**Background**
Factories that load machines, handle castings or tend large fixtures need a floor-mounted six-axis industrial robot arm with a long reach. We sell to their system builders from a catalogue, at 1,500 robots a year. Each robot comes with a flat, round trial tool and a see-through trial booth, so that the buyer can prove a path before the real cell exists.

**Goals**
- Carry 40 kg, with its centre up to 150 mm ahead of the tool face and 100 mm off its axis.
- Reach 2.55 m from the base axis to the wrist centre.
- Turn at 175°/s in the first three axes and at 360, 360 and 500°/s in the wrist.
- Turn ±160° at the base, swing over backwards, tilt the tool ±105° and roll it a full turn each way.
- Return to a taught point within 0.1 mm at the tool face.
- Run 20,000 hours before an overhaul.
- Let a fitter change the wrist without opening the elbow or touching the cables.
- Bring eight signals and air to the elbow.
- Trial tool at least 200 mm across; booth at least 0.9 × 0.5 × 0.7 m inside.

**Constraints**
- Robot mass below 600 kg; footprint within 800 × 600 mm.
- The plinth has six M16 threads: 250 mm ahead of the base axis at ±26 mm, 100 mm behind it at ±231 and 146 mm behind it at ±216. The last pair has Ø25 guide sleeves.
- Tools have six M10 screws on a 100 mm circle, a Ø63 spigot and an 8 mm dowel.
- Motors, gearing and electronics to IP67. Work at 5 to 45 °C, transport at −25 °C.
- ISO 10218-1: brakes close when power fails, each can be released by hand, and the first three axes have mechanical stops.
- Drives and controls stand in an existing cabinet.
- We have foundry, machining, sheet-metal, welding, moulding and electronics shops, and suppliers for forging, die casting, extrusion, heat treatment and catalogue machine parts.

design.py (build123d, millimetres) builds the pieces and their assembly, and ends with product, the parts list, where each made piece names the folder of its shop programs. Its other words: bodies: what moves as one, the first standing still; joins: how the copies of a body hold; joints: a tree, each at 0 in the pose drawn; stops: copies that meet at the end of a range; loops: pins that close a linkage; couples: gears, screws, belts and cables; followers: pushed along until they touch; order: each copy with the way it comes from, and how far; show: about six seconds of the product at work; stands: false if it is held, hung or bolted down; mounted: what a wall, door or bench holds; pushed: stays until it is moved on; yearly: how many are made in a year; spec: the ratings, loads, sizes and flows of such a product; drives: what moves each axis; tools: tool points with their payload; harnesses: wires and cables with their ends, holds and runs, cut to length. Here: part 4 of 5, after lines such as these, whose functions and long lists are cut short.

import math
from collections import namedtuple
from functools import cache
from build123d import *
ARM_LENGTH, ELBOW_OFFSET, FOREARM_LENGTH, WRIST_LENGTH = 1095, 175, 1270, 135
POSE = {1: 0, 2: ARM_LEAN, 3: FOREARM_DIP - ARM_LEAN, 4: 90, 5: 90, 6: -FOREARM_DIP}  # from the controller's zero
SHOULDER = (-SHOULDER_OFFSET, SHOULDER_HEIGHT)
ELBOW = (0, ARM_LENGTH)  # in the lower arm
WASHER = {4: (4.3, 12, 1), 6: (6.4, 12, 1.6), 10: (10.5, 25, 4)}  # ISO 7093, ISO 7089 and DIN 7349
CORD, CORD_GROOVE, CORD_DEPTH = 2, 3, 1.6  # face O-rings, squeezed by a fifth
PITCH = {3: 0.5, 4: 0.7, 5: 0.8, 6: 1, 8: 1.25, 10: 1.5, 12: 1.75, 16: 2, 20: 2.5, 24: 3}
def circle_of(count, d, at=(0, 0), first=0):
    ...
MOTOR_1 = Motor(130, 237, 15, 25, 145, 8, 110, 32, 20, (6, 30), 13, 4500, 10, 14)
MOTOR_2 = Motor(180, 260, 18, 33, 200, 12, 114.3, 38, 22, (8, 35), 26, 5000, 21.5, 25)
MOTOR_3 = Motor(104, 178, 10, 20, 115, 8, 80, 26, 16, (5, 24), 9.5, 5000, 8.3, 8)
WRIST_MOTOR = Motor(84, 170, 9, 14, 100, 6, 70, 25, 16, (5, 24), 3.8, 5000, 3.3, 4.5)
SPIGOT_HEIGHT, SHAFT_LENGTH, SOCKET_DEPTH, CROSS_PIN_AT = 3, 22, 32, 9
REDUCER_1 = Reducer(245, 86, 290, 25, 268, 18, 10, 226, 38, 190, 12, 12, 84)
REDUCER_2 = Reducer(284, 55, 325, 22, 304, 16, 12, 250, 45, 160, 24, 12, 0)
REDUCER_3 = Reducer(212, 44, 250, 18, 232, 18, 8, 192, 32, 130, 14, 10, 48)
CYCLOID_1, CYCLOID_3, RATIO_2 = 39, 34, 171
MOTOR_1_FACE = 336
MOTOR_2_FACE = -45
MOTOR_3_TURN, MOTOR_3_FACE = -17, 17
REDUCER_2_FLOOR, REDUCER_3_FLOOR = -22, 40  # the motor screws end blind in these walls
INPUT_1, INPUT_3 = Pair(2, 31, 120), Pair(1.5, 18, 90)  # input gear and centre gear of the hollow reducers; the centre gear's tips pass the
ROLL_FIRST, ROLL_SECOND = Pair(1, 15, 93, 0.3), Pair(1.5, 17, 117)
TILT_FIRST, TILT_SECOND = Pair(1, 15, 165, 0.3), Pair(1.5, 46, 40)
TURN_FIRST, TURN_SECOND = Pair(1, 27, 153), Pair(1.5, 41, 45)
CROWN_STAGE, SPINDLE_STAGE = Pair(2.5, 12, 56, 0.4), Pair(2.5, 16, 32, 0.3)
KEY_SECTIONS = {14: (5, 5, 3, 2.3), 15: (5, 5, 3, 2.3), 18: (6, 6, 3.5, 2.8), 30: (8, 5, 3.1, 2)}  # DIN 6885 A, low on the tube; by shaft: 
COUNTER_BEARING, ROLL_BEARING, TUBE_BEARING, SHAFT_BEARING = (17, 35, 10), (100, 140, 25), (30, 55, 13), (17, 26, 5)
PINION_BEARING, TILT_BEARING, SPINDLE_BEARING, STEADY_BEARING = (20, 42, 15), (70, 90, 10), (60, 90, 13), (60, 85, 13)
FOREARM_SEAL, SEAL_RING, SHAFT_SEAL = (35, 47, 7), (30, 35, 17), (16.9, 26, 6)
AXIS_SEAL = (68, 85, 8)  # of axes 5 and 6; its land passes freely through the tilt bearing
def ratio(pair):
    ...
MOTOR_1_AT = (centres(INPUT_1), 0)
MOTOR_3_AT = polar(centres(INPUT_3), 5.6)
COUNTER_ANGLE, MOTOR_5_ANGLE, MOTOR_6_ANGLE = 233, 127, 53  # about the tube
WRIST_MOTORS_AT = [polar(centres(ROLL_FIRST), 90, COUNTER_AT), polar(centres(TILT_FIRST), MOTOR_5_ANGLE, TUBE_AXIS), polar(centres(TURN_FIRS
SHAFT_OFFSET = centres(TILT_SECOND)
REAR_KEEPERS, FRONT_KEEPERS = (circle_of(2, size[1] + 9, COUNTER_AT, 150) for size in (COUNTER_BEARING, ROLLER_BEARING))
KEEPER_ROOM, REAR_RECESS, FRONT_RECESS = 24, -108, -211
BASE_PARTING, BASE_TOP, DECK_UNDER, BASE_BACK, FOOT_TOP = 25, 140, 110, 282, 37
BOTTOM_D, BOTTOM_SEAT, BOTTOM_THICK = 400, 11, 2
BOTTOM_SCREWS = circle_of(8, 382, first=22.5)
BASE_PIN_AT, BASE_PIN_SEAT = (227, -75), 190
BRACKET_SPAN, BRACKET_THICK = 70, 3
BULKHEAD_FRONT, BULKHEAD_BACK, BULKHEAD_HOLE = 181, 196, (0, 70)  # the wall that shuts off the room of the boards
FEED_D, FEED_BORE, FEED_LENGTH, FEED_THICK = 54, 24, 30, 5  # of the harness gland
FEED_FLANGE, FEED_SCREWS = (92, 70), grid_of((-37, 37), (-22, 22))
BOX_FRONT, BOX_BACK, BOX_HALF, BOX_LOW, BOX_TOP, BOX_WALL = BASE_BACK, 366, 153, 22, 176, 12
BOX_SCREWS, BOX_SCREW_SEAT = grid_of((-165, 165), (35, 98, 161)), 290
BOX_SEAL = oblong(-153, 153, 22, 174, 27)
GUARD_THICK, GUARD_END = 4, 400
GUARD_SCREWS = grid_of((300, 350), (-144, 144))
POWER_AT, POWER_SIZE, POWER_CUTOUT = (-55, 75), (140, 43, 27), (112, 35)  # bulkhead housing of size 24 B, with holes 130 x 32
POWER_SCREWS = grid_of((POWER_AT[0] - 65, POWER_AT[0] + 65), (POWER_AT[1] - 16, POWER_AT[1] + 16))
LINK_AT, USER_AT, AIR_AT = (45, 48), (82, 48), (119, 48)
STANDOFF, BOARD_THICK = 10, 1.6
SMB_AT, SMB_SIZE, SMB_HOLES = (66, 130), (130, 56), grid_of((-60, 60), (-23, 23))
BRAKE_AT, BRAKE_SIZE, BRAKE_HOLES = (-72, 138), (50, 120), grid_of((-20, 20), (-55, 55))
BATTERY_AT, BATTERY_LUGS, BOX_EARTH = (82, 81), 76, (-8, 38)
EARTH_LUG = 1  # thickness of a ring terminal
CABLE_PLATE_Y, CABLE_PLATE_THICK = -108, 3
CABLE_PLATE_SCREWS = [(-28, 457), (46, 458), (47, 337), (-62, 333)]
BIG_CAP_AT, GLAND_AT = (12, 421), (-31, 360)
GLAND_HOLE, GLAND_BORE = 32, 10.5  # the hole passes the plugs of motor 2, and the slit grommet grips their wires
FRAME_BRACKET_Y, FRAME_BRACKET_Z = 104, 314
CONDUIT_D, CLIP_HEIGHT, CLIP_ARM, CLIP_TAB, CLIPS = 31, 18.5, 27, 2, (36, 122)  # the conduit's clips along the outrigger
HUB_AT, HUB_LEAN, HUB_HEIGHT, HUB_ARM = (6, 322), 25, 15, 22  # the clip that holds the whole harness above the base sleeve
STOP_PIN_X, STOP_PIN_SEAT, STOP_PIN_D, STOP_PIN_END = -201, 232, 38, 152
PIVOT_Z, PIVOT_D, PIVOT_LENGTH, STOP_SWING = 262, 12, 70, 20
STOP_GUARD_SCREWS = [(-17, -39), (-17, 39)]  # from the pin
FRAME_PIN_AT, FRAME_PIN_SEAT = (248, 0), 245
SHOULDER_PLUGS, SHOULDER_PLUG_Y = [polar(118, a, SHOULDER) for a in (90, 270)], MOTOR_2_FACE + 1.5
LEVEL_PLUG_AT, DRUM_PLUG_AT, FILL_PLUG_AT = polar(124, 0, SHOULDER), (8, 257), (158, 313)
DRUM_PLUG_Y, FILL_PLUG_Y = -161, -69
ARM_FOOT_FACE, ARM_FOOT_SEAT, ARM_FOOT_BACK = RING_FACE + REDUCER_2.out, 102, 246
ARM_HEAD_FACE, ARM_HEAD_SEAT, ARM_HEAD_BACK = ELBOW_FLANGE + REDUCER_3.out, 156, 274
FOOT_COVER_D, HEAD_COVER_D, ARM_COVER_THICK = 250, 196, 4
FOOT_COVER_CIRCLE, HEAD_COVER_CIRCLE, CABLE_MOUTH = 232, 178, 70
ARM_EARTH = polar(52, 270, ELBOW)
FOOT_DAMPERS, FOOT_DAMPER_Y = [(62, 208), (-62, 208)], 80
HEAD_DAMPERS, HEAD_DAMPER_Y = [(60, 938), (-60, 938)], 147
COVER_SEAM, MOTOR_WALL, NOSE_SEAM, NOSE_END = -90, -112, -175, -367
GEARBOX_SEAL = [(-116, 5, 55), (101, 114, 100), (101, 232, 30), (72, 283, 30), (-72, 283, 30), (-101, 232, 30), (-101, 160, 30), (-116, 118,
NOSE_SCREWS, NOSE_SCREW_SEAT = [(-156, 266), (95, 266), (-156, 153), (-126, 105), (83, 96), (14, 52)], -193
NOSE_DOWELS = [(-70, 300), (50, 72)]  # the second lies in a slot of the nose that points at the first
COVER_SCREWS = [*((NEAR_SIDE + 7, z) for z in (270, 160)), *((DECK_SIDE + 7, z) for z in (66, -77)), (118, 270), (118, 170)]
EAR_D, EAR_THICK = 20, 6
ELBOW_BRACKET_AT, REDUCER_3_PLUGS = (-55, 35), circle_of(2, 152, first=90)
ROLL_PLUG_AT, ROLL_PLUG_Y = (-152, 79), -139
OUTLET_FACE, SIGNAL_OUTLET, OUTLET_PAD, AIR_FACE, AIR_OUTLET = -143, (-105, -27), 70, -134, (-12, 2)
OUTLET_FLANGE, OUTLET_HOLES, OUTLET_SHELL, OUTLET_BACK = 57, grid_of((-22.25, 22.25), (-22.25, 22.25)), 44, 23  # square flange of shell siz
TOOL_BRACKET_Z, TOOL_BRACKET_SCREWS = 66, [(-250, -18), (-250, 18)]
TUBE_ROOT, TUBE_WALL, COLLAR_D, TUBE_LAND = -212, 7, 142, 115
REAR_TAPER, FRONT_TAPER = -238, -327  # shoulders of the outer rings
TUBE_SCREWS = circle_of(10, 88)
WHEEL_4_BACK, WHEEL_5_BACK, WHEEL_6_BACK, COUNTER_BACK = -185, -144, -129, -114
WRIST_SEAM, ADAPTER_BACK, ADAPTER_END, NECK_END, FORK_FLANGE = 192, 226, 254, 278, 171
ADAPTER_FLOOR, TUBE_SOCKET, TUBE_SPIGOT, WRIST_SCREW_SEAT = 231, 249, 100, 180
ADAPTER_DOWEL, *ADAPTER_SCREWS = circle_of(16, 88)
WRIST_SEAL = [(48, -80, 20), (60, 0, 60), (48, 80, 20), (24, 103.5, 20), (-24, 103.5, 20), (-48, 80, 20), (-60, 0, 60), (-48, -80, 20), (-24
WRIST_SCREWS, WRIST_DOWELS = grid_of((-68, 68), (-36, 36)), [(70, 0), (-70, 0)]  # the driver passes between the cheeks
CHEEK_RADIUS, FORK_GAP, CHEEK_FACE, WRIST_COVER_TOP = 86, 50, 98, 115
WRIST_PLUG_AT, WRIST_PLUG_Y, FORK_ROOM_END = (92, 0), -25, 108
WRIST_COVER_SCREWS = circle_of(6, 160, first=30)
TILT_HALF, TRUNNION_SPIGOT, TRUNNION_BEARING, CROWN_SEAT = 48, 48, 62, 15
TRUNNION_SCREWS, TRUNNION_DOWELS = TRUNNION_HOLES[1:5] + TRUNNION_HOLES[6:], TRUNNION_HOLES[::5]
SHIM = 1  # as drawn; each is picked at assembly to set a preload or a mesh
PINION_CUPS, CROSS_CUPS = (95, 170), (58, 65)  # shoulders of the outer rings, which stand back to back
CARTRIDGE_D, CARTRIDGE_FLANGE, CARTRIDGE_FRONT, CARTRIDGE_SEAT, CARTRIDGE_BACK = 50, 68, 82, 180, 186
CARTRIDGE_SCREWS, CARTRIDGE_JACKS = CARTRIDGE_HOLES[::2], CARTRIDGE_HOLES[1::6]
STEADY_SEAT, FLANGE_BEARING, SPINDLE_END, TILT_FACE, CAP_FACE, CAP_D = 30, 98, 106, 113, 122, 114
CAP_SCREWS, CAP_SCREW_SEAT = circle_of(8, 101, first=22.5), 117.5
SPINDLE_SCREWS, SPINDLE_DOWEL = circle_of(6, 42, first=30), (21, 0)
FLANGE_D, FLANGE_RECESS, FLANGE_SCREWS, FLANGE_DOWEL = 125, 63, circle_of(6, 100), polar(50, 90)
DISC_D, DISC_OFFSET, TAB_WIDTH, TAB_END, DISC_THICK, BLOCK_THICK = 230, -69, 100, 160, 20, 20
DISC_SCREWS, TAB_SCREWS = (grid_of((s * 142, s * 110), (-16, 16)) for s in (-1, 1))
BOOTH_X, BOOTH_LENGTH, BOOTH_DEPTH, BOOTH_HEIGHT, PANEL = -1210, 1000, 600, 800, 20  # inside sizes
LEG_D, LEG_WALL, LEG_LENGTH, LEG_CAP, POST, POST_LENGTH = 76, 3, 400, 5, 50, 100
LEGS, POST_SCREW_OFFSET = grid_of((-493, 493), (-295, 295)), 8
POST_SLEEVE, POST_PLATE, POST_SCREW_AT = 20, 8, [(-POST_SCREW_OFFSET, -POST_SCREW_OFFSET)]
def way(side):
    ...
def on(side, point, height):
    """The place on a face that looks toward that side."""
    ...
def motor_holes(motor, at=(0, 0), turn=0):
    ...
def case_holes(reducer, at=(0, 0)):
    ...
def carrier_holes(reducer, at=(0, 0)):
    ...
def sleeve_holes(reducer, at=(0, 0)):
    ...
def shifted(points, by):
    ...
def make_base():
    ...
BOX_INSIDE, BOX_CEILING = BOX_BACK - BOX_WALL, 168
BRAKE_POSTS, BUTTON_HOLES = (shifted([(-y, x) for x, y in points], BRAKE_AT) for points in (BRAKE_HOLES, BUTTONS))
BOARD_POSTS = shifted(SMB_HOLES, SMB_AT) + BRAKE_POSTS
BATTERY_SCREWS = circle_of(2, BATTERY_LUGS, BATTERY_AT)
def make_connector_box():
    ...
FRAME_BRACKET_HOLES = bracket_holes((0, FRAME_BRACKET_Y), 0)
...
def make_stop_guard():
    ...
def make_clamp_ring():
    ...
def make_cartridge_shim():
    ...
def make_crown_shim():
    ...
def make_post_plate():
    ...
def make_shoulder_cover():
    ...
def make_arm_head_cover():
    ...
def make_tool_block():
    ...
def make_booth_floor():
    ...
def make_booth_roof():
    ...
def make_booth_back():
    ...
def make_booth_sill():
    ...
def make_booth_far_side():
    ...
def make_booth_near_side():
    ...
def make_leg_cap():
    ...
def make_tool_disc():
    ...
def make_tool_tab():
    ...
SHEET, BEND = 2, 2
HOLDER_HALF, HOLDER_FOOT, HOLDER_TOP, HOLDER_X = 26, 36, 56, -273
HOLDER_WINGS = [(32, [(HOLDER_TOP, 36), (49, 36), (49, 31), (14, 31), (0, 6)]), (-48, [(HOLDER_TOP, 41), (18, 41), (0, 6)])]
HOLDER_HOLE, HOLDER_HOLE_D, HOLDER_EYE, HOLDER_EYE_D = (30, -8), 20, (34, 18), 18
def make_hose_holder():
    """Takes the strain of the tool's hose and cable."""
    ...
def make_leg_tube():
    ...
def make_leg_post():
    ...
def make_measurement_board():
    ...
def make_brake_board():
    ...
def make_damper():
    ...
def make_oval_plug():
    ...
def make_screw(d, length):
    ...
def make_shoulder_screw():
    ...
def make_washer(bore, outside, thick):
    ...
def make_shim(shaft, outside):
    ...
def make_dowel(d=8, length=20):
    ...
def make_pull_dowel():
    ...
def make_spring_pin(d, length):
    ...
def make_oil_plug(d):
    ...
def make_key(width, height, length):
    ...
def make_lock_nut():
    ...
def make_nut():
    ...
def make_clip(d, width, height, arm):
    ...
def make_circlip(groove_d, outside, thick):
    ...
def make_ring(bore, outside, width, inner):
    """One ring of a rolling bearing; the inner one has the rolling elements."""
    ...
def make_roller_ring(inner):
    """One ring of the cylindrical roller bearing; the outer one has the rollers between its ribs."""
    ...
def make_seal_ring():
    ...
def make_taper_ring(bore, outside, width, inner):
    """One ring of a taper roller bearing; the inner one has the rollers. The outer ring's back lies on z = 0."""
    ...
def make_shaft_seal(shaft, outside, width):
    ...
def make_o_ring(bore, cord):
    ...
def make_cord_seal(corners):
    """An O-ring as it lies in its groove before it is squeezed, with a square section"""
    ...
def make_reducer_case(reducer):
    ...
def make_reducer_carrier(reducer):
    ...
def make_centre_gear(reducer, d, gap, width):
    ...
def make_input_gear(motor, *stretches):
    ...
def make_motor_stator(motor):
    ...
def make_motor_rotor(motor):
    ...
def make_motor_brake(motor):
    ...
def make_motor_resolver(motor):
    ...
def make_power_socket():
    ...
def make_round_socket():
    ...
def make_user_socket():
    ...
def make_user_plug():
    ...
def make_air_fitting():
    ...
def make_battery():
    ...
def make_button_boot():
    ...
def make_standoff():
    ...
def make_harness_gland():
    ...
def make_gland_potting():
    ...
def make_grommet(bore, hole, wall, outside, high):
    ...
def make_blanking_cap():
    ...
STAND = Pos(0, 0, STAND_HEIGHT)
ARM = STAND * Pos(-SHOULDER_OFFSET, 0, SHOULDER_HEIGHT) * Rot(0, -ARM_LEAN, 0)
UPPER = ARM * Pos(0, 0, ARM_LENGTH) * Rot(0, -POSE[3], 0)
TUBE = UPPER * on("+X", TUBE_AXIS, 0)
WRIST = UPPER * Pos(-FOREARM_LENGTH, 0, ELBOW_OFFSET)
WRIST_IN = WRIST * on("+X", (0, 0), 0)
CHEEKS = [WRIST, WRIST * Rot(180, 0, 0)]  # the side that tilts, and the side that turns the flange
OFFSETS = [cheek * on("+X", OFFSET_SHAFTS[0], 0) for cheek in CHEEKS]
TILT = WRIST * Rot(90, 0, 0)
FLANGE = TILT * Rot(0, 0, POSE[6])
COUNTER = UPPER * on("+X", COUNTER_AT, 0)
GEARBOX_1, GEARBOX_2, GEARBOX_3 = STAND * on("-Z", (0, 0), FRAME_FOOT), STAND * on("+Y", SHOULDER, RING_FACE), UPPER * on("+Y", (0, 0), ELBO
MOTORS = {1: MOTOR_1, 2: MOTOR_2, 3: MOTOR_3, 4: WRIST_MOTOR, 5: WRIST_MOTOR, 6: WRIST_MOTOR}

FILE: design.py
MOUNT = {1: STAND * on("-Z", MOTOR_1_AT, MOTOR_1_FACE), 2: STAND * on("+Y", SHOULDER, MOTOR_2_FACE), 3: UPPER * on("+Y", MOTOR_3_AT, MOTOR_3_FACE) * Rot(0, 0, -MOTOR_3_TURN),
         **{n: UPPER * on("-X", at, COVER_SEAM) for n, at in zip((4, 5, 6), WRIST_MOTORS_AT)}}
HOLDER = UPPER * Plane((HOLDER_X, 0, 0), (0, 0, 1), (1, 0, 0)).location
BOOTH = Pos(BOOTH_X, 0, LEG_LENGTH + POST_LENGTH + PANEL)
LEG_TOP = -PANEL - POST_LENGTH


def meshed(turn, count, mate, toward):
    """The turn of a gear's mate, which lies toward that angle, so that tooth meets gap."""
    return (toward + 180 + (180 - (turn - toward) * count) / mate) % (360 / mate)


def up(z, turn=0):
    return Pos(0, 0, z) * Rot(0, 0, turn)


def row(piece, side, points, height, frame=STAND):
    return [frame * on(side, p, height) * piece for p in points]


def on_flange(n, piece, lift=0):
    return row(piece, "-Z", motor_holes(MOTORS[n]), -MOTORS[n].flange - lift, MOUNT[n])


def motor_screws(n, length, washer=0):
    return on_flange(n, make_screw(MOTORS[n].screw, length), washer)


def motor_seal(n):
    return MOUNT[n] * up(-0.8) * make_o_ring(MOTORS[n].spigot + 4, 2)


def motor_pin(n):
    return ROTOR[n] * on("+X", (0, CROSS_PIN_AT), 0) * make_spring_pin(*MOTORS[n].pin)


def key_in(shaft, d, z, length):
    width, height, depth, _ = KEY_SECTIONS[d]
    return shaft * Pos(d / 2 - depth, 0, z) * make_key(width, height, length)


def back_to_back(shaft, size, shoulders, inner):
    return [shaft * on(side, (0, 0), z) * make_taper_ring(*size, inner) for side, z in zip(("-Z", "+Z"), shoulders)]


def keepers(piece, lift=0):
    return row(piece, "-X", REAR_KEEPERS, REAR_RECESS - lift, UPPER) + row(piece, "+X", FRONT_KEEPERS, FRONT_RECESS + lift, UPPER)


def on_posts(piece, height):
    return [BOOTH * Pos(x, y) * up(height, turn) * piece for (x, y), turn in zip(LEGS, (180, 90, 270, 0))]


def dampers(piece):
    return [ARM * on("-Y", p, y) * Rot(0, 0, 180 * (p[0] < 0)) * piece for places, y in ((FOOT_DAMPERS, FOOT_DAMPER_Y), (HEAD_DAMPERS, HEAD_DAMPER_Y)) for p in places]


CROSS_TURN = (180 / SPINDLE_STAGE.pinion - ratio(SPINDLE_STAGE) * POSE[6]) % (360 / SPINDLE_STAGE.pinion)
PINION_TURNS = [90 + 180 / CROWN_STAGE.pinion - turn * ratio(CROWN_STAGE) for turn in (0, CROSS_TURN)]
CROSS = CHEEKS[1] * up(0, CROSS_TURN)
PINIONS = [place * up(0, turn) for place, turn in zip(OFFSETS, PINION_TURNS)]
COUNTER_TURN = meshed(0, ROLL_SECOND.wheel, ROLL_SECOND.pinion, COUNTER_ANGLE)
TUBE_TURN, SHAFT_TURN = meshed(PINION_TURNS[0], TILT_SECOND.wheel, TILT_SECOND.pinion, -90), meshed(PINION_TURNS[1] + 180, TURN_SECOND.wheel, TURN_SECOND.pinion, 90)
COUNTERSHAFT, DRIVE_TUBE, DRIVE_SHAFT = COUNTER * up(0, COUNTER_TURN), TUBE * up(0, TUBE_TURN), TUBE * up(0, SHAFT_TURN)
ROTOR_TURN = {4: meshed(COUNTER_TURN, ROLL_FIRST.wheel, ROLL_FIRST.pinion, 90),
              5: meshed(TUBE_TURN, TILT_FIRST.wheel, TILT_FIRST.pinion, MOTOR_5_ANGLE), 6: meshed(SHAFT_TURN, TURN_FIRST.wheel, TURN_FIRST.pinion, MOTOR_6_ANGLE)}
ROTOR = {n: MOUNT[n] * up(0, -ROTOR_TURN.get(n, 0)) for n in MOTORS}
PIVOT = STAND * Pos(STOP_PIN_X, 0, PIVOT_Z)
FEED = STAND * on("+X", BULKHEAD_HOLE, BULKHEAD_BACK)
EARTHS = [STAND * on("-X", BOX_EARTH, BOX_INSIDE), ARM * on("+Y", ARM_EARTH, ARM_HEAD_SEAT)]
RIGGER = STAND * Pos(0, FRAME_BRACKET_Y, FRAME_BRACKET_Z)
HUB = STAND * on("-X", HUB_AT, HUB_HEIGHT) * Rot(0, 0, 180 + HUB_LEAN)

if __name__ == "__main__":
    assembly = Compound(children=[
        STAND * make_base(),  # Base-1
        STAND * up(BOTTOM_SEAT - BOTTOM_THICK) * make_bottom_plate(),  # Bottom plate-1
        *row(make_screw(6, 12), "-Z", BOTTOM_SCREWS, BOTTOM_SEAT - BOTTOM_THICK),  # Bottom screw
        STAND * up(DECK_UNDER) * make_base_sleeve(),  # Base sleeve-1
        STAND * up(BASE_SLEEVE_END) * make_base_liner(),  # Base liner-1
        *row(make_screw(6, 16), "-Z", sleeve_holes(REDUCER_1), DECK_UNDER - 5),  # Base sleeve screw
        STAND * up(DECK_UNDER + BASE_SLEEVE_RING) * make_o_ring(REDUCER_1.hollow - 3.6, CORD),  # Base sleeve O-ring-1
        FEED * make_harness_gland(),  # Harness gland-1
        FEED * make_gland_potting(),  # Gland potting-1
        FEED * up(0.8) * make_o_ring(FEED_D + 6, CORD),  # Gland O-ring-1
        *row(make_screw(5, 12), "+Z", FEED_SCREWS, FEED_THICK, FEED),  # Gland screw
        STAND * on("+Z", BASE_PIN_AT, BASE_PIN_SEAT) * make_zero_pin(),  # Zero pin-1
        STAND * on("+X", (0, 0), BOX_FRONT + CORD_DEPTH - CORD) * make_cord_seal(BOX_SEAL),  # Box O-ring-1
        STAND * make_connector_box(),  # Connector box-1
        *row(make_screw(6, 20), "+X", BOX_SCREWS, BOX_SCREW_SEAT),  # Box screw
        STAND * up(BOX_TOP) * make_guard_plate(),  # Guard plate-1
        *row(make_screw(5, 10), "+Z", GUARD_SCREWS, BOX_TOP + GUARD_THICK),  # Guard screw
        STAND * on("+X", POWER_AT, BOX_BACK) * make_power_socket(),  # Power socket-1
        *row(make_screw(4, 10), "+X", POWER_SCREWS, BOX_BACK + 4),  # Power socket screw
        *row(make_round_socket(), "+X", [LINK_AT, USER_AT], BOX_BACK),  # Signal socket
        STAND * on("+X", AIR_AT, BOX_BACK) * make_air_fitting(),  # Air fitting-1
        STAND * on("-X", BATTERY_AT, BOX_INSIDE) * make_battery(),  # Battery-1
        *row(make_screw(4, 8), "-X", BATTERY_SCREWS, BOX_INSIDE - 2),  # Battery screw
        STAND * on("-X", SMB_AT, BOX_INSIDE - STANDOFF) * make_measurement_board(),  # Measurement board-1
        STAND * on("+X", BRAKE_AT, BOX_INSIDE) * up(-STANDOFF - BOARD_THICK, 90) * make_brake_board(),  # Brake board-1
        *row(make_button_boot(), "+X", BUTTON_HOLES, BOX_BACK),  # Button boot
        *row(make_standoff(), "-X", BOARD_POSTS, BOX_INSIDE),  # Standoff
        *row(make_screw(3, 6), "-X", BOARD_POSTS, BOX_INSIDE - STANDOFF - BOARD_THICK),  # Board screw
        *[place * up(EARTH_LUG) * make_washer(4.3, 9, 0.8) for place in EARTHS],  # Earth washer
        *[place * up(EARTH_LUG + 0.8) * make_screw(4, 8) for place in EARTHS],  # Earth screw

        GEARBOX_1 * make_reducer_case(REDUCER_1),  # Reducer 1 case-1
        GEARBOX_1 * make_reducer_carrier(REDUCER_1),  # Reducer 1 carrier-1
        GEARBOX_1 * make_centre_gear(REDUCER_1, INPUT_1.module * INPUT_1.wheel - 1, 6, 14),  # Reducer 1 centre gear-1
        ROTOR[1] * make_input_gear(MOTOR_1, (34, 52), (INPUT_1.module * INPUT_1.pinion, 66)),  # Reducer 1 input gear-1
        GEARBOX_1 * up(-8) * make_o_ring(REDUCER_1.body - 5, 3),  # Reducer 1 O-ring-1
        *row(make_screw(10, 45), "+Z", case_holes(REDUCER_1), REDUCER_1.thick, GEARBOX_1),  # Case 1 screw
        *row(make_screw(12, 50), "-Z", carrier_holes(REDUCER_1), DECK_UNDER),  # Carrier 1 screw
        STAND * make_frame(),  # Frame-1
        STAND * on("-Z", (0, 0), SLEEVE_SEAL_Z + 10) * make_shaft_seal(BASE_SLEEVE_D, 100, 10),  # Base sleeve seal-1
        PIVOT * Rot(180, 0, 0) * make_stop_pin(),  # Stop pin-1
        PIVOT * Rot(0, -90, 0) * make_pull_dowel(),  # Stop pivot-1
        STAND * on("-Z", (STOP_PIN_X, 0), STOP_PIN_SEAT) * make_stop_guard(),  # Stop guard-1
        *row(make_screw(5, 10), "-Z", shifted(STOP_GUARD_SCREWS, (STOP_PIN_X, 0)), STOP_PIN_SEAT - PLATES["stop_guard"].thick),  # Stop guard screw
        STAND * on("-Z", FRAME_PIN_AT, FRAME_PIN_SEAT) * make_zero_pin(),  # Zero pin-2
        STAND * on("-Y", (0, 0), CABLE_PLATE_Y) * make_cable_plate(),  # Cable plate-1
        *row(make_washer(*WASHER[6]), "-Y", CABLE_PLATE_SCREWS, CABLE_PLATE_Y - CABLE_PLATE_THICK),  # Cable plate washer
        *row(make_screw(6, 12), "-Y", CABLE_PLATE_SCREWS, CABLE_PLATE_Y - CABLE_PLATE_THICK - WASHER[6][2]),  # Cable plate screw
        STAND * on("-Y", BIG_CAP_AT, CABLE_PLATE_Y - CABLE_PLATE_THICK) * make_blanking_cap(),  # Blanking cap-1
        STAND * on("-Y", GLAND_AT, CABLE_PLATE_Y - CABLE_PLATE_THICK) * make_grommet(GLAND_BORE, GLAND_HOLE, CABLE_PLATE_THICK, 62, 12),  # Motor cable grommet-1
        RIGGER * make_cable_outrigger(),  # Cable outrigger-1
        *row(make_clip(CONDUIT_D, 20, CLIP_HEIGHT, CLIP_ARM), "+Z", [(0, y) for y in CLIPS], BRACKET_THICK, RIGGER),  # Conduit clip
        *row(make_screw(6, 12), "+Z", CLIP_SCREWS, BRACKET_THICK + CLIP_TAB, RIGGER),  # Clip screw
        *row(make_nut(), "-Z", CLIP_SCREWS, 0, RIGGER),  # Clip nut
        HUB * make_clip(FEED_BORE, 15, HUB_HEIGHT, HUB_ARM),  # Hub clip-1
        HUB * on("+Z", (HUB_ARM, 0), CLIP_TAB) * make_screw(6, 12),  # Clip screw-3
        HUB * on("-Z", (HUB_ARM, 0), -BRACKET_THICK) * make_nut(),  # Clip nut-3
        *row(make_screw(6, 12), "+Z", FRAME_BRACKET_HOLES, FRAME_BRACKET_Z + BRACKET_THICK),  # Outrigger screw
        *row(make_oil_plug(20), "-Y", SHOULDER_PLUGS, SHOULDER_PLUG_Y),  # Large oil plug
        STAND * on("-Y", FILL_PLUG_AT, FILL_PLUG_Y) * make_oil_plug(20),  # Large oil plug-3
        STAND * on("-Y", LEVEL_PLUG_AT, MOTOR_2_FACE) * make_oil_plug(16),  # Oil plug-1
        STAND * on("-Y", DRUM_PLUG_AT, DRUM_PLUG_Y) * make_oil_plug(16),  # Oil plug-2
        MOUNT[1] * make_motor_stator(MOTOR_1),  # Motor 1 stator-1
        ROTOR[1] * make_motor_rotor(MOTOR_1),  # Motor 1 rotor-1
        motor_pin(1),  # Motor 1 pin-1
        MOUNT[1] * make_motor_brake(MOTOR_1),  # Motor 1 brake-1
        MOUNT[1] * make_motor_resolver(MOTOR_1),  # Motor 1 resolver-1
        motor_seal(1),  # Motor 1 O-ring-1
        *motor_screws(1, 30),  # Motor 1 screw

        GEARBOX_2 * make_reducer_case(REDUCER_2),  # Reducer 2 case-1
        GEARBOX_2 * up(0, -POSE[2]) * make_reducer_carrier(REDUCER_2),  # Reducer 2 carrier-1
        ROTOR[2] * make_input_gear(MOTOR_2, (30, 90), (36, 110)),  # Reducer 2 input gear-1
        GEARBOX_2 * up(-8) * make_o_ring(REDUCER_2.body - 5, 3),  # Reducer 2 O-ring-1
        *row(make_screw(12, 45), "+Z", case_holes(REDUCER_2), REDUCER_2.thick, GEARBOX_2),  # Case 2 screw
        *row(make_screw(12, 40), "+Y", carrier_holes(REDUCER_2), ARM_FOOT_SEAT, ARM),  # Carrier 2 screw
        MOUNT[2] * make_motor_stator(MOTOR_2),  # Motor 2 stator-1
        ROTOR[2] * make_motor_rotor(MOTOR_2),  # Motor 2 rotor-1
        motor_pin(2),  # Motor 2 pin-1
        MOUNT[2] * make_motor_brake(MOTOR_2),  # Motor 2 brake-1
        MOUNT[2] * make_motor_resolver(MOTOR_2),  # Motor 2 resolver-1
        motor_seal(2),  # Motor 2 O-ring-1
        *motor_screws(2, 30),  # Motor 2 screw
        ARM * make_lower_arm(),  # Lower arm-1
        ARM * on("+Y", (0, 0), ARM_FOOT_BACK) * make_shoulder_cover(),  # Shoulder cover-1
        ARM * on("+Y", (0, 0), ARM_FOOT_BACK + ARM_COVER_THICK) * make_grommet(CABLE_MOUTH, CABLE_MOUTH + 10, ARM_COVER_THICK, CABLE_MOUTH + 24, 5),  # Shoulder grommet-1
        ARM * on("+Y", ELBOW, ARM_HEAD_BACK) * make_arm_head_cover(),  # Arm head cover-1
        *row(make_screw(6, 12), "+Y", circle_of(6, FOOT_COVER_CIRCLE), ARM_FOOT_BACK + ARM_COVER_THICK, ARM),  # Arm cover screw
        *row(make_screw(6, 12), "+Y", circle_of(6, HEAD_COVER_CIRCLE, ELBOW), ARM_HEAD_BACK + ARM_COVER_THICK, ARM),  # Arm cover screw
        *[ARM * place * make_oval_plug() for place in OVAL_PLACES],  # Oval plug
        *dampers(make_damper()),  # Damper
        *dampers(make_shoulder_screw()),  # Damper screw
        ARM * on("-Y", ELBOW, ARM_HEAD_SEAT) * make_elbow_sleeve(),  # Elbow sleeve-1
        ARM * on("-Y", ELBOW, ELBOW_SLEEVE_END) * make_elbow_liner(),  # Elbow liner-1
        ARM * on("-Y", ELBOW, ARM_HEAD_SEAT - ELBOW_SLEEVE_RING) * make_o_ring(REDUCER_3.hollow - 3.6, CORD),  # Elbow sleeve O-ring-1
        *row(make_screw(6, 16), "+Y", sleeve_holes(REDUCER_3, ELBOW), ARM_HEAD_SEAT + 5, ARM),  # Elbow sleeve screw

        GEARBOX_3 * make_reducer_case(REDUCER_3),  # Reducer 3 case-1
        GEARBOX_3 * up(0, POSE[3]) * make_reducer_carrier(REDUCER_3),  # Reducer 3 carrier-1
        GEARBOX_3 * make_centre_gear(REDUCER_3, INPUT_3.module * INPUT_3.wheel - 1, 1, 14),  # Reducer 3 centre gear-1
        ROTOR[3] * make_input_gear(MOTOR_3, (INPUT_3.module * INPUT_3.pinion, 38)),  # Reducer 3 input gear-1
        GEARBOX_3 * up(-8) * make_o_ring(REDUCER_3.body - 5, 3),  # Reducer 3 O-ring-1
        *row(make_screw(8, 45), "+Z", case_holes(REDUCER_3), REDUCER_3.thick, GEARBOX_3),  # Case 3 screw
        *row(make_screw(10, 45), "+Y", carrier_holes(REDUCER_3, ELBOW), ARM_HEAD_SEAT, ARM),  # Carrier 3 screw
        MOUNT[3] * make_motor_stator(MOTOR_3),  # Motor 3 stator-1
        ROTOR[3] * make_motor_rotor(MOTOR_3),  # Motor 3 rotor-1
        motor_pin(3),  # Motor 3 pin-1
        MOUNT[3] * make_motor_brake(MOTOR_3),  # Motor 3 brake-1
        MOUNT[3] * make_motor_resolver(MOTOR_3),  # Motor 3 resolver-1
        motor_seal(3),  # Motor 3 O-ring-1
        *motor_screws(3, 25),  # Motor 3 screw
        UPPER * make_elbow_housing(),  # Elbow housing-1
        UPPER * on("+Y", (0, 0), REDUCER_3_FLOOR - 7) * make_shaft_seal(ELBOW_SLEEVE_D, 55, 7),  # Elbow sleeve seal-1
        UPPER * on("-Y", ROLL_PLUG_AT, ROLL_PLUG_Y) * make_oil_plug(16),  # Oil plug-3
        UPPER * on("-Y", REDUCER_3_PLUGS[0], MOTOR_3_FACE + 3) * make_oil_plug(16),  # Oil plug-5
        UPPER * on("-Y", REDUCER_3_PLUGS[1], MOTOR_3_FACE + 3) * make_oil_plug(16),  # Oil plug-6
        UPPER * on("-X", SIGNAL_OUTLET, OUTLET_FACE) * make_user_socket(),  # User socket-1
        *row(make_screw(4, 12), "-X", shifted(OUTLET_HOLES, SIGNAL_OUTLET), OUTLET_FACE - 4, UPPER),  # Outlet screw
        UPPER * on("-X", SIGNAL_OUTLET, OUTLET_FACE) * make_user_plug(),  # User plug-1
        UPPER * on("-X", AIR_OUTLET, AIR_FACE) * make_air_fitting(),  # Air fitting-2
        UPPER * on("+X", ELBOW_BRACKET_AT, COVER_SEAM) * up(0, 90) * make_cable_bracket(),  # Cable bracket-1
        *row(make_screw(6, 12), "+X", ELBOW_BRACKET_HOLES, COVER_SEAM + BRACKET_THICK, UPPER),  # Elbow bracket screw
        UPPER * make_elbow_cover(),  # Elbow cover-1
        *row(make_screw(6, 16), "+X", COVER_SCREWS, COVER_SEAM + EAR_THICK, UPPER),  # Elbow cover screw
        UPPER * make_elbow_nose(),  # Elbow nose-1
        UPPER * on("+X", (0, 0), NOSE_SEAM + CORD_DEPTH - CORD) * make_cord_seal(GEARBOX_SEAL),  # Gearbox O-ring-1
        *row(make_dowel(), "-X", NOSE_DOWELS, NOSE_SEAM + 10, UPPER),  # Dowel
        *row(make_washer(*WASHER[10]), "-X", NOSE_SCREWS, NOSE_SCREW_SEAT, UPPER),  # Nose washer
        *row(make_screw(10, 45), "-X", NOSE_SCREWS, NOSE_SCREW_SEAT - WASHER[10][2], UPPER),  # Nose screw
        HOLDER * make_hose_holder(),  # Hose holder-1
        HOLDER * on("+Y", HOLDER_EYE, HOLDER_WINGS[0][0] + BEND + SHEET) * make_grommet(12, HOLDER_EYE_D, SHEET, 25, 3),  # Holder grommet-1
        *row(make_screw(6, 12), "-Z", TOOL_BRACKET_SCREWS, TOOL_BRACKET_Z - SHEET, UPPER),  # Holder screw

        *[MOUNT[n] * make_motor_stator(WRIST_MOTOR) for n in (4, 5, 6)],  # Wrist motor stator
        *[ROTOR[n] * make_motor_rotor(WRIST_MOTOR) for n in (4, 5, 6)],  # Wrist motor rotor
        *[motor_pin(n) for n in (4, 5, 6)],  # Wrist motor pin
        *[MOUNT[n] * make_motor_brake(WRIST_MOTOR) for n in (4, 5, 6)],  # Wrist motor brake
        *[MOUNT[n] * make_motor_resolver(WRIST_MOTOR) for n in (4, 5, 6)],  # Wrist motor resolver
        *[motor_seal(n) for n in (4, 5, 6)],  # Wrist motor O-ring
        *[washer for n in (4, 5, 6) for washer in on_flange(n, make_washer(*WASHER[6]))],  # Wrist motor washer
        *[screw for n in (4, 5, 6) for screw in motor_screws(n, 25, WASHER[6][2])],  # Wrist motor screw

        UPPER * on("+X", WRIST_MOTORS_AT[0], 0) * up(0, ROTOR_TURN[4]) * make_motor_4_pinion(),  # Motor 4 pinion-1
        UPPER * on("+X", WRIST_MOTORS_AT[1], 0) * up(0, ROTOR_TURN[5]) * make_motor_5_pinion(),  # Motor 5 pinion-1
        UPPER * on("+X", WRIST_MOTORS_AT[2], 0) * up(0, ROTOR_TURN[6]) * make_motor_6_pinion(),  # Motor 6 pinion-1
        COUNTERSHAFT * make_countershaft(),  # Countershaft-1
        COUNTERSHAFT * make_counter_wheel(),  # Counter wheel-1
        key_in(COUNTERSHAFT, *KEY_4),  # Counter key-1
        COUNTER * up(REAR_RECESS) * make_ring(*COUNTER_BEARING, True),  # Counter bearing inner-1
        COUNTER * up(REAR_RECESS) * make_ring(*COUNTER_BEARING, False),  # Counter bearing outer-1
        COUNTER * up(COUNTER_REAR) * make_circlip(16.2, 21, 1),  # Counter circlip-1
        COUNTER * up(COUNTER_FRONT) * make_roller_ring(True),  # Roller bearing inner-1
        COUNTER * up(COUNTER_FRONT) * make_roller_ring(False),  # Roller bearing outer-1
        *keepers(make_washer(*WASHER[4])),  # Keeper washer
        *keepers(make_screw(4, 8), WASHER[4][2]),  # Keeper screw
        TUBE * make_forearm_tube(),  # Forearm tube-1
        TUBE * up(NOSE_END) * make_shaft_seal(115, 140, 12),  # Tube seal-1
        *back_to_back(TUBE, ROLL_BEARING, (FRONT_TAPER, REAR_TAPER), True),  # Roll bearing inner
        *back_to_back(TUBE, ROLL_BEARING, (FRONT_TAPER, REAR_TAPER), False),  # Roll bearing outer
        TUBE * up(TUBE_ROOT - SHIM) * make_shim(100, 120),  # Roll shim-1
        TUBE * make_roll_wheel(),  # Roll wheel-1
        *row(make_screw(6, 30), "+Z", TUBE_SCREWS, WHEEL_4_BACK - 7, TUBE),  # Roll wheel screw
        DRIVE_TUBE * make_drive_tube(),  # Drive tube-1
        *[TUBE * on(side, (0, 0), z) * make_seal_ring() for side, z in zip(("+Z", "-Z"), TUBE_SHOULDERS)],  # Seal ring
        TUBE * make_seal_carrier(),  # Seal carrier-1
        *[TUBE * on(side, (0, 0), z) * make_shaft_seal(*FOREARM_SEAL) for side, z in zip(("-Z", "+Z"), SEAL_BACKS)],  # Forearm seal
        *[TUBE * on(side, (0, 0), DRIVE_TAIL - SHAFT_SEAL[2]) * make_shaft_seal(*SHAFT_SEAL) for side in ("-Z", "+Z")],  # Drive shaft seal
        DRIVE_TUBE * make_tilt_wheel(),  # Tilt wheel-1
        key_in(DRIVE_TUBE, *KEY_5),  # Tilt wheel key-1
        TUBE * up(WHEEL_5_CLIP) * make_circlip(28.6, 35.6, 1.5),  # Tube circlip-1
        *[TUBE * up(z) * make_ring(*TUBE_BEARING, True) for z in (TUBE_SHOULDERS[1], TO_WRIST + ADAPTER_FLOOR)],  # Drive tube bearing inner
        *[TUBE * up(z) * make_ring(*TUBE_BEARING, False) for z in (TUBE_SHOULDERS[1], TO_WRIST + ADAPTER_FLOOR)],  # Drive tube bearing outer
        DRIVE_SHAFT * make_drive_shaft(),  # Drive shaft-1
        DRIVE_SHAFT * make_turn_wheel(),  # Turn wheel-1
        key_in(DRIVE_SHAFT, *KEY_6),  # Key-1
        TUBE * up(WHEEL_6_HUB[1]) * make_circlip(13.4, 18, 1),  # Shaft circlip-1
        *[TUBE * up(z) * make_ring(*SHAFT_BEARING, True) for z in (TAIL_BEARING, DRIVE_NOSE)],  # Drive shaft bearing inner
        *[TUBE * up(z) * make_ring(*SHAFT_BEARING, False) for z in (TAIL_BEARING, DRIVE_NOSE)],  # Drive shaft bearing outer
        DRIVE_TUBE * up(TO_WRIST) * make_drive_tube_gear(),  # Drive tube gear-1
        key_in(DRIVE_TUBE, *TUBE_GEAR_KEY),  # Tube gear key-1
        DRIVE_SHAFT * up(TO_WRIST) * make_drive_shaft_gear(),  # Drive shaft gear-1
        key_in(DRIVE_SHAFT, *SHAFT_GEAR_KEY),  # Key-2

        WRIST * make_wrist_adapter(),  # Wrist adapter-1
        WRIST * on("-X", ADAPTER_DOWEL, TUBE_SOCKET + 8) * make_dowel(5, 14),  # Adapter dowel-1
        WRIST_IN * up(ADAPTER_FLOOR - CLAMP_THICK) * make_clamp_ring(),  # Clamp ring-1
        *row(make_screw(6, 30), "-X", ADAPTER_SCREWS, ADAPTER_FLOOR - CLAMP_THICK, WRIST),  # Adapter screw
        WRIST * make_wrist_fork(),  # Wrist fork-1
        WRIST_IN * up(WRIST_SEAM - CORD_DEPTH) * make_cord_seal(WRIST_SEAL),  # Wrist O-ring-1
        *row(make_dowel(), "-X", WRIST_DOWELS, WRIST_SEAM + 10, WRIST),  # Dowel
        *row(make_washer(*WASHER[10]), "-X", WRIST_SCREWS, WRIST_SCREW_SEAT, WRIST),  # Wrist washer
        *row(make_screw(10, 40), "-X", WRIST_SCREWS, WRIST_SCREW_SEAT - WASHER[10][2], WRIST),  # Wrist screw
        WRIST * on("-Y", WRIST_PLUG_AT, WRIST_PLUG_Y) * make_oil_plug(16),  # Oil plug-4
        *[place * make_bevel_pinion() for place in PINIONS],  # Bevel pinion
        *[key_in(place, *PINION_KEY) for place in PINIONS],  # Pinion key
        *[place * up(PINION_CUPS[1] - SHIM) * make_shim(20, 28) for place in OFFSETS],  # Shim
        *[CROSS * up(z) * make_shim(20, 28) for z in (CROSS_CUPS[1] - SHIM, CROSS_HUB)],  # Shim
        *[place * up(CARTRIDGE_SEAT - SHIM) * make_cartridge_shim() for place in OFFSETS],  # Cartridge shim
        *[place * make_pinion_spacer() for place in OFFSETS],  # Pinion spacer
        *[ring for place in OFFSETS for ring in back_to_back(place, PINION_BEARING, PINION_CUPS, True)],  # Pinion bearing inner
        *[ring for place in OFFSETS for ring in back_to_back(place, PINION_BEARING, PINION_CUPS, False)],  # Pinion bearing outer
        *[place * up(PINION_NUT) * make_lock_nut() for place in OFFSETS],  # Lock nut
        *[place * make_pinion_cartridge() for place in OFFSETS],  # Pinion cartridge
        *[screw for place in OFFSETS for screw in row(make_screw(4, 20), "+Z", CARTRIDGE_SCREWS, CARTRIDGE_BACK, place)],  # Cartridge screw
        PINIONS[0] * make_tilt_offset_gear(),  # Tilt offset gear-1
        PINIONS[1] * make_turn_offset_gear(),  # Turn offset gear-1
        WRIST * up(SHAFT_OFFSET) * make_crown_wheel(),  # Crown wheel-1
        WRIST * up(CROWN_LEVEL - SHIM) * make_crown_shim(),  # Crown shim-1
        TILT * make_tilt_housing(),  # Tilt housing-1
        CHEEKS[0] * make_tilt_trunnion(),  # Tilt trunnion-1
        CHEEKS[1] * make_hollow_trunnion(),  # Hollow trunnion-1
        *[pin for cheek in CHEEKS for pin in row(make_dowel(5, 14), "-Z", TRUNNION_DOWELS, TILT_HALF + 9, cheek)],  # Trunnion dowel
        *row(make_dowel(5, 14), "+Z", TRUNNION_DOWELS, CROWN_LEVEL - 9, WRIST),  # Trunnion dowel
        *[cheek * up(TRUNNION_BEARING + 10) * make_shim(TILT_BEARING[0], TRUNNION_COLLAR) for cheek in CHEEKS],  # Tilt shim
        *row(make_screw(5, 50), "+Z", TRUNNION_SCREWS, SHAFT_OFFSET + CROWN_BACK, WRIST),  # Tilt trunnion screw
        *row(make_screw(5, 35), "+Z", TRUNNION_SCREWS, HOLLOW_TOP - 5, CHEEKS[1]),  # Hollow trunnion screw
        *[cheek * up(TRUNNION_BEARING) * make_ring(*TILT_BEARING, True) for cheek in CHEEKS],  # Tilt bearing inner
        *[cheek * up(TRUNNION_BEARING) * make_ring(*TILT_BEARING, False) for cheek in CHEEKS],  # Tilt bearing outer
        *[cheek * up(FORK_GAP + 3) * make_shaft_seal(*AXIS_SEAL) for cheek in CHEEKS],  # Tilt seal
        *[cheek * Rot(180, 0, 0) * make_wrist_cover() for cheek in CHEEKS],  # Wrist cover
        *[cheek * up(CHEEK_FACE - 3.4) * make_o_ring(144.5, 2) for cheek in CHEEKS],  # Wrist cover O-ring
        *[screw for cheek in CHEEKS for screw in row(make_screw(5, 16), "+Z", WRIST_COVER_SCREWS, CHEEK_FACE + 5, cheek)],  # Wrist cover screw
        CROSS * make_cross_shaft(),  # Cross shaft-1
        CROSS * make_cross_spacer(),  # Cross spacer-1
        *back_to_back(CROSS, PINION_BEARING, CROSS_CUPS, True),  # Cross bearing inner
        *back_to_back(CROSS, PINION_BEARING, CROSS_CUPS, False),  # Cross bearing outer
        key_in(CROSS, *CROWN_KEY),  # Crown key-1
        CROSS * up(SHAFT_OFFSET) * make_turn_crown(),  # Turn crown-1
        CROSS * up(CROSS_END) * make_washer(6.6, 28, 3),  # Crown washer-1
        CROSS * up(CROSS_END + 3) * make_screw(6, 16),  # Crown screw-1
        FLANGE * make_spindle(),  # Spindle-1
        FLANGE * up(FLANGE_BEARING - SHIM) * make_shim(SPINDLE_BEARING[0], 75),  # Spindle shim-1
        TILT * up(STEADY_SEAT) * make_ring(*STEADY_BEARING, True),  # Steady bearing inner-1
        TILT * up(STEADY_SEAT) * make_ring(*STEADY_BEARING, False),  # Steady bearing outer-1
        FLANGE * make_spindle_spacer(),  # Spindle spacer-1
        TILT * up(FLANGE_BEARING) * make_ring(*SPINDLE_BEARING, True),  # Spindle bearing inner-1
        TILT * up(FLANGE_BEARING) * make_ring(*SPINDLE_BEARING, False),  # Spindle bearing outer-1
        TILT * make_bearing_cap(),  # Bearing cap-1
        *row(make_screw(4, 14), "+Z", CAP_SCREWS, CAP_SCREW_SEAT, TILT),  # Cap screw
        TILT * on("-Z", (0, 0), CAP_FACE) * make_shaft_seal(*AXIS_SEAL),  # Flange seal-1
        FLANGE * on("+Z", SPINDLE_DOWEL, SPINDLE_END - 10) * make_dowel(),  # Dowel-6
        FLANGE * make_tool_flange(),  # Tool flange-1
        *row(make_screw(6, 25), "+Z", SPINDLE_SCREWS, 122, FLANGE),  # Flange screw

        FLANGE * make_tool_pilot(),  # Tool pilot-1
        FLANGE * on("+Z", FLANGE_DOWEL, WRIST_LENGTH - 10) * make_dowel(),  # Dowel-5
        FLANGE * up(WRIST_LENGTH) * make_tool_block(),  # Tool block-1
        *row(make_screw(10, 20), "+Z", FLANGE_SCREWS, WRIST_LENGTH + 9, FLANGE),  # Tool screw
        FLANGE * up(WRIST_LENGTH + BLOCK_THICK) * make_tool_disc(),  # Tool disc-1
        FLANGE * up(WRIST_LENGTH + BLOCK_THICK) * make_tool_tab(),  # Tool tab-1
        *row(make_screw(8, 30), "-Z", DISC_SCREWS + TAB_SCREWS, WRIST_LENGTH, FLANGE),  # Disc screw

        BOOTH * up(-PANEL) * make_booth_floor(),  # Booth floor-1
        BOOTH * up(BOOTH_HEIGHT) * make_booth_roof(),  # Booth roof-1
        BOOTH * on("+X", (0, 0), -BOOTH_END - PANEL) * make_booth_back(),  # Booth back-1
        BOOTH * on("+X", (0, 0), BOOTH_END) * make_booth_sill(),  # Booth sill-1
        BOOTH * on("-Y", (0, 0), BOOTH_SIDE) * make_booth_far_side(),  # Booth far side-1
        BOOTH * on("-Y", (0, 0), PANEL - BOOTH_SIDE) * make_booth_near_side(),  # Booth near side-1
        *on_posts(make_leg_post(), LEG_TOP),  # Leg post
        *row(make_post_sleeve(), "+Z", POST_SCREWS, 0, BOOTH),  # Post sleeve
        *on_posts(make_post_plate(), 0),  # Post plate
        *row(make_screw(10, 45), "+Z", POST_SCREWS, POST_PLATE, BOOTH),  # Post screw
        *row(make_leg_tube(), "+Z", LEGS, LEG_TOP - LEG_LENGTH + LEG_CAP, BOOTH),  # Leg tube
        *row(make_leg_cap(), "+Z", LEGS, LEG_TOP - LEG_LENGTH, BOOTH),  # Leg cap
        *row(make_leg_cap(), "+Z", LEGS, LEG_TOP - LEG_CAP, BOOTH),  # Leg cap
    ])


# ================================================================ the product
GREY, DARK, STEEL = "#8c8c8c paint", "#6e6e6e paint", "ground steel"
IRON, CAST_ALUMINIUM, ALUMINIUM, GEAR_STEEL, SHAFT_STEEL, MILD_STEEL = "ductile iron", "aluminium A356", "aluminium 6061-T6", "case-hardening steel 16MnCr5", "alloy steel 42CrMo4", "mild steel S235"
PIECES, COUNT = {}, {}


def made(material, finish, *names):
    for name in names:
        name, COUNT[name] = (name, 1) if isinstance(name, str) else name
        PIECES[name] = {"folder": name.lower().replace(" ", "_"), "material": material, "finish": finish}


def bought(name, what, count=1, **more):
    PIECES[name], COUNT[name] = {"bought": what, **more}, count


def thread(d, start, end, at=(0, 0), pitch=0, male=False):
    return {"male": male, "d": d, "pitch": pitch or PITCH[d], "from": [*at, start], "to": [*at, end]}


def copies(*names):
    """All copies of each piece that is named; a copy's own name stands for itself."""
    return [copy for name in names for copy in ([f"{name}-{k + 1}" for k in range(COUNT[name])] if name in COUNT else [name])]


def some(name, first, last):
    return copies(name)[first - 1:last]


def point(frame, *at):
    return [round(v, 3) for v in (frame * Pos(*at)).position]


def toward(frame, side):
    return [round(v, 6) for v in (frame * Pos(way(side))).position - frame.position]


made(IRON, GREY, "Base", "Frame", "Lower arm", "Forearm tube", "Tilt housing")
# These are used as cast, not aged to T6; so the screws that carry the arm have 2 d of thread or more and bear on thick washers or a steel ring, and are
# tightened to 3 kN (M4), 8 (M6), 14 (M8; 22 on reducer 3) and 22 (M10): half of what strips them at most, and 60 MPa on the seats
made(CAST_ALUMINIUM, GREY, "Connector box", "Elbow housing", "Elbow nose", "Elbow cover", "Wrist adapter", "Wrist fork")
made(GEAR_STEEL, STEEL, "Roll wheel", "Countershaft", "Counter wheel", "Motor 4 pinion", "Motor 5 pinion", "Motor 6 pinion", "Tilt wheel", "Turn wheel", "Drive tube gear", "Drive shaft gear",
     "Tilt offset gear", "Turn offset gear", ("Bevel pinion", 2), "Crown wheel", "Turn crown", "Cross shaft", "Spindle")
made(SHAFT_STEEL, STEEL, "Drive tube", "Drive shaft", "Tilt trunnion", "Hollow trunnion", ("Pinion cartridge", 2), ("Pinion spacer", 2), "Cross spacer", "Spindle spacer")
made(SHAFT_STEEL, "nickel", "Tool flange", "Bearing cap", "Tool pilot")
made(SHAFT_STEEL, "zinc steel", "Stop pin")
made("steel C45", STEEL, "Base sleeve", "Elbow sleeve", "Seal carrier", "Clamp ring")
made("spring steel", STEEL, ("Cartridge shim", 2), "Crown shim")
made("acetal (POM)", "black plastic", "Base liner", "Elbow liner")
made("steel C45", "zinc steel", ("Zero pin", 2))
made(ALUMINIUM, GREY, ("Wrist cover", 2), "Shoulder cover", "Arm head cover", "Guard plate")
made(ALUMINIUM, "#5a5a68 paint", "Tool block", "Tool disc", "Tool tab")
made(MILD_STEEL, GREY, "Bottom plate", "Cable plate", "Hose holder", "Stop guard")
made(MILD_STEEL, "zinc steel", "Cable bracket", "Cable outrigger", ("Post sleeve", 4))
made(MILD_STEEL, "#0c1c5e paint", ("Leg post", 4), ("Post plate", 4), ("Leg tube", 4), ("Leg cap", 8))
made("rubber NBR", "#7a7a7a rubber", ("Damper", 4), ("Oval plug", 2))
made("acrylic", "clear", *(PANELS := ["Booth floor", "Booth back", "Booth sill", "Booth far side", "Booth near side", "Booth roof"]))
made("FR4", "green", "Measurement board", "Brake board")
PIECES["Zero pin"]["threads"] = [thread(8, -2.5, -11, male=True)]
PIECES["Bevel pinion"]["threads"] = [thread(20, PINION_NUT, PINION_HUB, pitch=NUT_PITCH, male=True)]
PIECES["Base"]["threads"] = [thread(8, BASE_PIN_SEAT, BASE_PIN_SEAT - 14, BASE_PIN_AT)]
PIECES["Frame"]["threads"] = [thread(8, FRAME_PIN_SEAT, FRAME_PIN_SEAT + 14, FRAME_PIN_AT)]

# Screws are of class 12.9 and, like the nuts, go in with thread locker; the booth's go in dry, as it would craze the acrylic.
# Both ends of the forearm tube, the seal rings and their carrier, the trunnions, bearing cap and tool flange get flange sealant; neither is drawn
for use, size, count in [("Bottom", "M6x12", 8), ("Base sleeve", "M6x16", 4), ("Gland", "M5x12", 4), ("Box", "M6x20", 6), ("Guard", "M5x10", 4), ("Power socket", "M4x10", 4), ("Battery", "M4x8", 2),
                         ("Earth", "M4x8", 2), ("Board", "M3x6", 8), ("Case 1", "M10x45", 18), ("Carrier 1", "M12x50", 12), ("Cable plate", "M6x12", 4),
                         ("Outrigger", "M6x12", 2), ("Clip", "M6x12", 3), ("Motor 1", "M8x30", 4), ("Case 2", "M12x45", 16), ("Carrier 2", "M12x40", 24), ("Motor 2", "M12x30", 4), ("Arm cover", "M6x12", 12),
                         ("Elbow sleeve", "M6x16", 4), ("Case 3", "M8x45", 18), ("Carrier 3", "M10x45", 14), ("Motor 3", "M8x25", 4), ("Elbow bracket", "M6x12", 2),
                         ("Elbow cover", "M6x16", 6), ("Nose", "M10x45", 6), ("Outlet", "M4x12", 4), ("Holder", "M6x12", 2), ("Wrist motor", "M6x25", 12), ("Roll wheel", "M6x30", 10), ("Adapter", "M6x30", 15), ("Wrist", "M10x40", 4),
                         ("Cartridge", "M4x20", 12), ("Tilt trunnion", "M5x50", 8), ("Hollow trunnion", "M5x35", 8), ("Wrist cover", "M5x16", 12), ("Crown", "M6x16", 1), ("Cap", "M4x14", 8),
                         ("Flange", "M6x25", 6), ("Tool", "M10x20", 6), ("Disc", "M8x30", 8), ("Post", "M10x45", 4), ("Keeper", "M4x8", 4), ("Stop guard", "M5x10", 2)]:
    bought(f"{use} screw", f"ISO4762 {size}", count)
for use, size, count in [("Wrist motor", 6, 12), ("Earth", 4, 2), ("Cable plate", 6, 4)]:
    bought(f"{use} washer", f"ISO7089 M{size}", count)
for use, count in [("Nose", 6), ("Wrist", 4)]:
    bought(f"{use} washer", "thick steel washer 10.5 x 25 x 4, DIN 7349", count, material="steel C45", finish="zinc steel", grams=12.7)
for name in ("Nose screw", "Nose washer", "Wrist screw", "Wrist washer", "Elbow cover screw", "Outlet screw"):  # painted over with the arm
    PIECES[name]["finish"] = GREY
bought("Keeper washer", "wide steel washer 4.3 x 12 x 1, ISO 7093", 4, material="steel C45", finish="zinc steel", grams=0.8)
bought("Dowel", "ISO2338 8x20", 6)
bought("Clip nut", "ISO4032 M6", 3)
bought("Hub clip", "rubber-lined steel pipe clip 24 x 15, DIN 3016", material=MILD_STEEL, finish="zinc steel", grams=17)
bought("Conduit clip", "rubber-lined steel pipe clip 31 x 20, DIN 3016", 2, material=MILD_STEEL, finish="zinc steel", grams=28)
bought("Lock nut", "bearing lock nut KM 4, M20x1", 2, material="steel C45", finish="blackened steel", grams=19, threads=[thread(20, 0, NUT_THICK, pitch=NUT_PITCH)])
bought("Damper screw", "shoulder screw 8 x 10, M6, ISO 7379, 12.9", 4, material=SHAFT_STEEL, finish="blackened steel", grams=11.1, threads=[thread(6, -2.6, -11, male=True)])
for name, (d, _, length), count in [("Key", KEY_6, 2), ("Counter key", KEY_4, 1), ("Tilt wheel key", KEY_5, 1), ("Tube gear key", TUBE_GEAR_KEY, 1), ("Pinion key", PINION_KEY, 2), ("Crown key", CROWN_KEY, 1)]:
    width, height, *_ = KEY_SECTIONS[d]
    bought(name, f"parallel key DIN 6885 A {width} x {height} x {length}", count, material="steel C45", finish=STEEL, grams=round(0.00785 * width * height * (length - 0.21 * width), 1))
for name, what, count, grams in [("Shim", "shim ring 20 x 28 x 1, steel, DIN 988", 4, 2.4), ("Tilt shim", "shim ring 70 x 78 x 1, steel", 2, 7.2), ("Roll shim", "shim ring 100 x 120 x 1, steel, DIN 988", 1, 27),
                                 ("Spindle shim", "shim ring 60 x 75 x 1, steel, DIN 988", 1, 12.4), ("Crown washer", "shaft end washer 6.6 x 28 x 3, steel", 1, 13.7)]:
    bought(name, what, count, material="steel C45", finish=STEEL, grams=grams)
for name, count in (("Trunnion dowel", 6), ("Adapter dowel", 1)):
    bought(name, "hardened dowel pin 5 m6 x 14, steel, ISO 8734", count, material="bearing steel 100Cr6", finish=STEEL, grams=2.1)
bought("Stop pivot", "hardened dowel pin 12 m6 x 70, tapped for a puller, ISO 8735", material="bearing steel 100Cr6", finish=STEEL, grams=59)
bought("Tube circlip", "shaft circlip DIN 471 30 x 1.5", material="spring steel", finish="blackened steel", grams=3.3, flexible=True)
bought("Shaft circlip", "shaft circlip DIN 471 14 x 1", material="spring steel", finish="blackened steel", grams=0.6, flexible=True)
bought("Counter circlip", "shaft circlip DIN 471 17 x 1", material="spring steel", finish="blackened steel", grams=0.8, flexible=True)
bought("Seal ring", "hardened inner ring IR 30 x 35 x 17, plunge-ground for a lip to run on", 2, material="bearing steel 100Cr6", finish=STEEL, grams=33)
for name, d, count, grams in (("Oil plug", 16, 6, 24), ("Large oil plug", 20, 3, 42)):
    bought(name, f"screw plug DIN908 M{d}x1.5, steel, with captive seal", count, material=MILD_STEEL, finish="zinc steel", grams=grams, threads=[thread(d, 0, -12 - 2 * (d > 16), pitch=1.5, male=True)])
for name, what, count, grams in [("Counter", "deep groove ball bearing 6003 C3, 17 x 35 x 10", 1, 39), ("Roller", "cylindrical roller bearing NU 203, 17 x 40 x 12, separable, 17.2 kN, static 14.3 kN", 1, 68),
                                 ("Roll", "taper roller bearing 32920, 100 x 140 x 25", 2, 1140),
                                 ("Drive tube", "deep groove ball bearing 6006-2RS C3, 30 x 55 x 13", 2, 116), ("Drive shaft", "deep groove ball bearing 61803-2RS C3, 17 x 26 x 5", 2, 8),
                                 ("Pinion", "taper roller bearing 32004, 20 x 42 x 15", 4, 98), ("Tilt", "angular contact ball bearing 71814, 70 x 90 x 10", 2, 140),
                                 ("Cross", "taper roller bearing 32004, 20 x 42 x 15", 2, 98), ("Spindle", "crossed roller bearing 60 x 90 x 13, 24.3 kN", 1, 300),
                                 ("Steady", "deep groove ball bearing 61912, 60 x 85 x 13", 1, 200)]:
    for ring in ("inner", "outer"):
        bought(f"{name} bearing {ring}", what, count, material="bearing steel 100Cr6", finish=STEEL, grams=grams / 2)
PIECES["Roller bearing inner"]["grams"], PIECES["Roller bearing outer"]["grams"] = 15, 53  # the rollers stay in the outer ring
for name, what, count, grams in [("Base sleeve seal", "rotary shaft seal 80 x 100 x 10, type A, nbr", 1, 60), ("Elbow sleeve seal", "rotary shaft seal 45 x 55 x 7, type A, nbr", 1, 12),
                                 ("Tube seal", "rotary shaft seal 115 x 140 x 12, type A, nbr", 1, 120), ("Tilt seal", "rotary shaft seal 68 x 85 x 8, type A, nbr", 2, 32),
                                 ("Forearm seal", "rotary shaft seal 35 x 47 x 7, type A, nbr", 2, 10), ("Drive shaft seal", "rotary shaft seal 17 x 26 x 6, type A, nbr", 2, 3),
                                 ("Flange seal", "rotary shaft seal 68 x 85 x 8, type A, nbr", 1, 32), ("Reducer 1 O-ring", "O-ring NBR 240 x 3", 1, 7), ("Reducer 2 O-ring", "O-ring NBR 279 x 3", 1, 8),
                                 ("Reducer 3 O-ring", "O-ring NBR 207 x 3", 1, 6), ("Motor 1 O-ring", "O-ring NBR 114 x 2", 1, 1.4), ("Motor 2 O-ring", "O-ring NBR 118 x 2", 1, 1.5),
                                 ("Motor 3 O-ring", "O-ring NBR 84 x 2", 1, 1), ("Wrist motor O-ring", "O-ring NBR 74 x 2", 3, 1), ("Wrist cover O-ring", "O-ring NBR 144 x 2", 2, 2),
                                 ("Gearbox O-ring", "O-ring NBR 240 x 2", 1, 3), ("Wrist O-ring", "O-ring NBR 172 x 2", 1, 2), ("Motor cable grommet", "slit cable entry grommet 10.5 x 32, flange 62", 1, 40),
                                 ("Shoulder grommet", "open rubber grommet 70 x 80", 1, 28), ("Holder grommet", "open rubber grommet 12 x 18", 1, 2), ("Blanking cap", "rubber blanking plug 44, head 82", 1, 70),
                                 ("Base sleeve O-ring", "O-ring NBR 80 x 2", 1, 1), ("Elbow sleeve O-ring", "O-ring NBR 44 x 2", 1, 0.6), ("Gland O-ring", "O-ring NBR 60 x 2", 1, 0.8),
                                 ("Box O-ring", "O-ring NBR 275 x 2", 1, 3.4), ("Button boot", "rubber push-button boot for a 12 hole", 6, 0.7)]:
    bought(name, what, count, material="rubber NBR", finish="#6e6e6e rubber" if name in ("Blanking cap", "Motor cable grommet") else "black rubber", grams=grams)
MOTOR_PARTS = {"stator": (0.72, DARK), "rotor": (0.22, STEEL), "brake": (0.045, "blackened steel"), "resolver": (0.015, "copper")}
for name, motor, count in (("Motor 1", MOTOR_1, 1), ("Motor 2", MOTOR_2, 1), ("Motor 3", MOTOR_3, 1), ("Wrist motor", WRIST_MOTOR, 3)):
    for part, (share, finish) in MOTOR_PARTS.items():
        bought(f"{name} {part}", f"AC servo motor {motor.side} square, 400 V {motor.amps} A, IP67, {motor.torque} N m, {motor.rpm} rpm, with 24 V holding brake, resolver, 630 V power socket and signal socket", count,
               material="steel C45", finish=finish, grams=round(1000 * motor.kg * share))
    d, length = motor.pin
    bought(f"{name} pin", f"slotted spring pin ISO 8752 {d} x {length}, heavy duty", count, material="spring steel", finish="blackened steel", grams=round(0.0037 * d * d * length, 1))
RATIO_1, RATIO_3 = CYCLOID_1 * ratio(INPUT_1), CYCLOID_3 * ratio(INPUT_3)
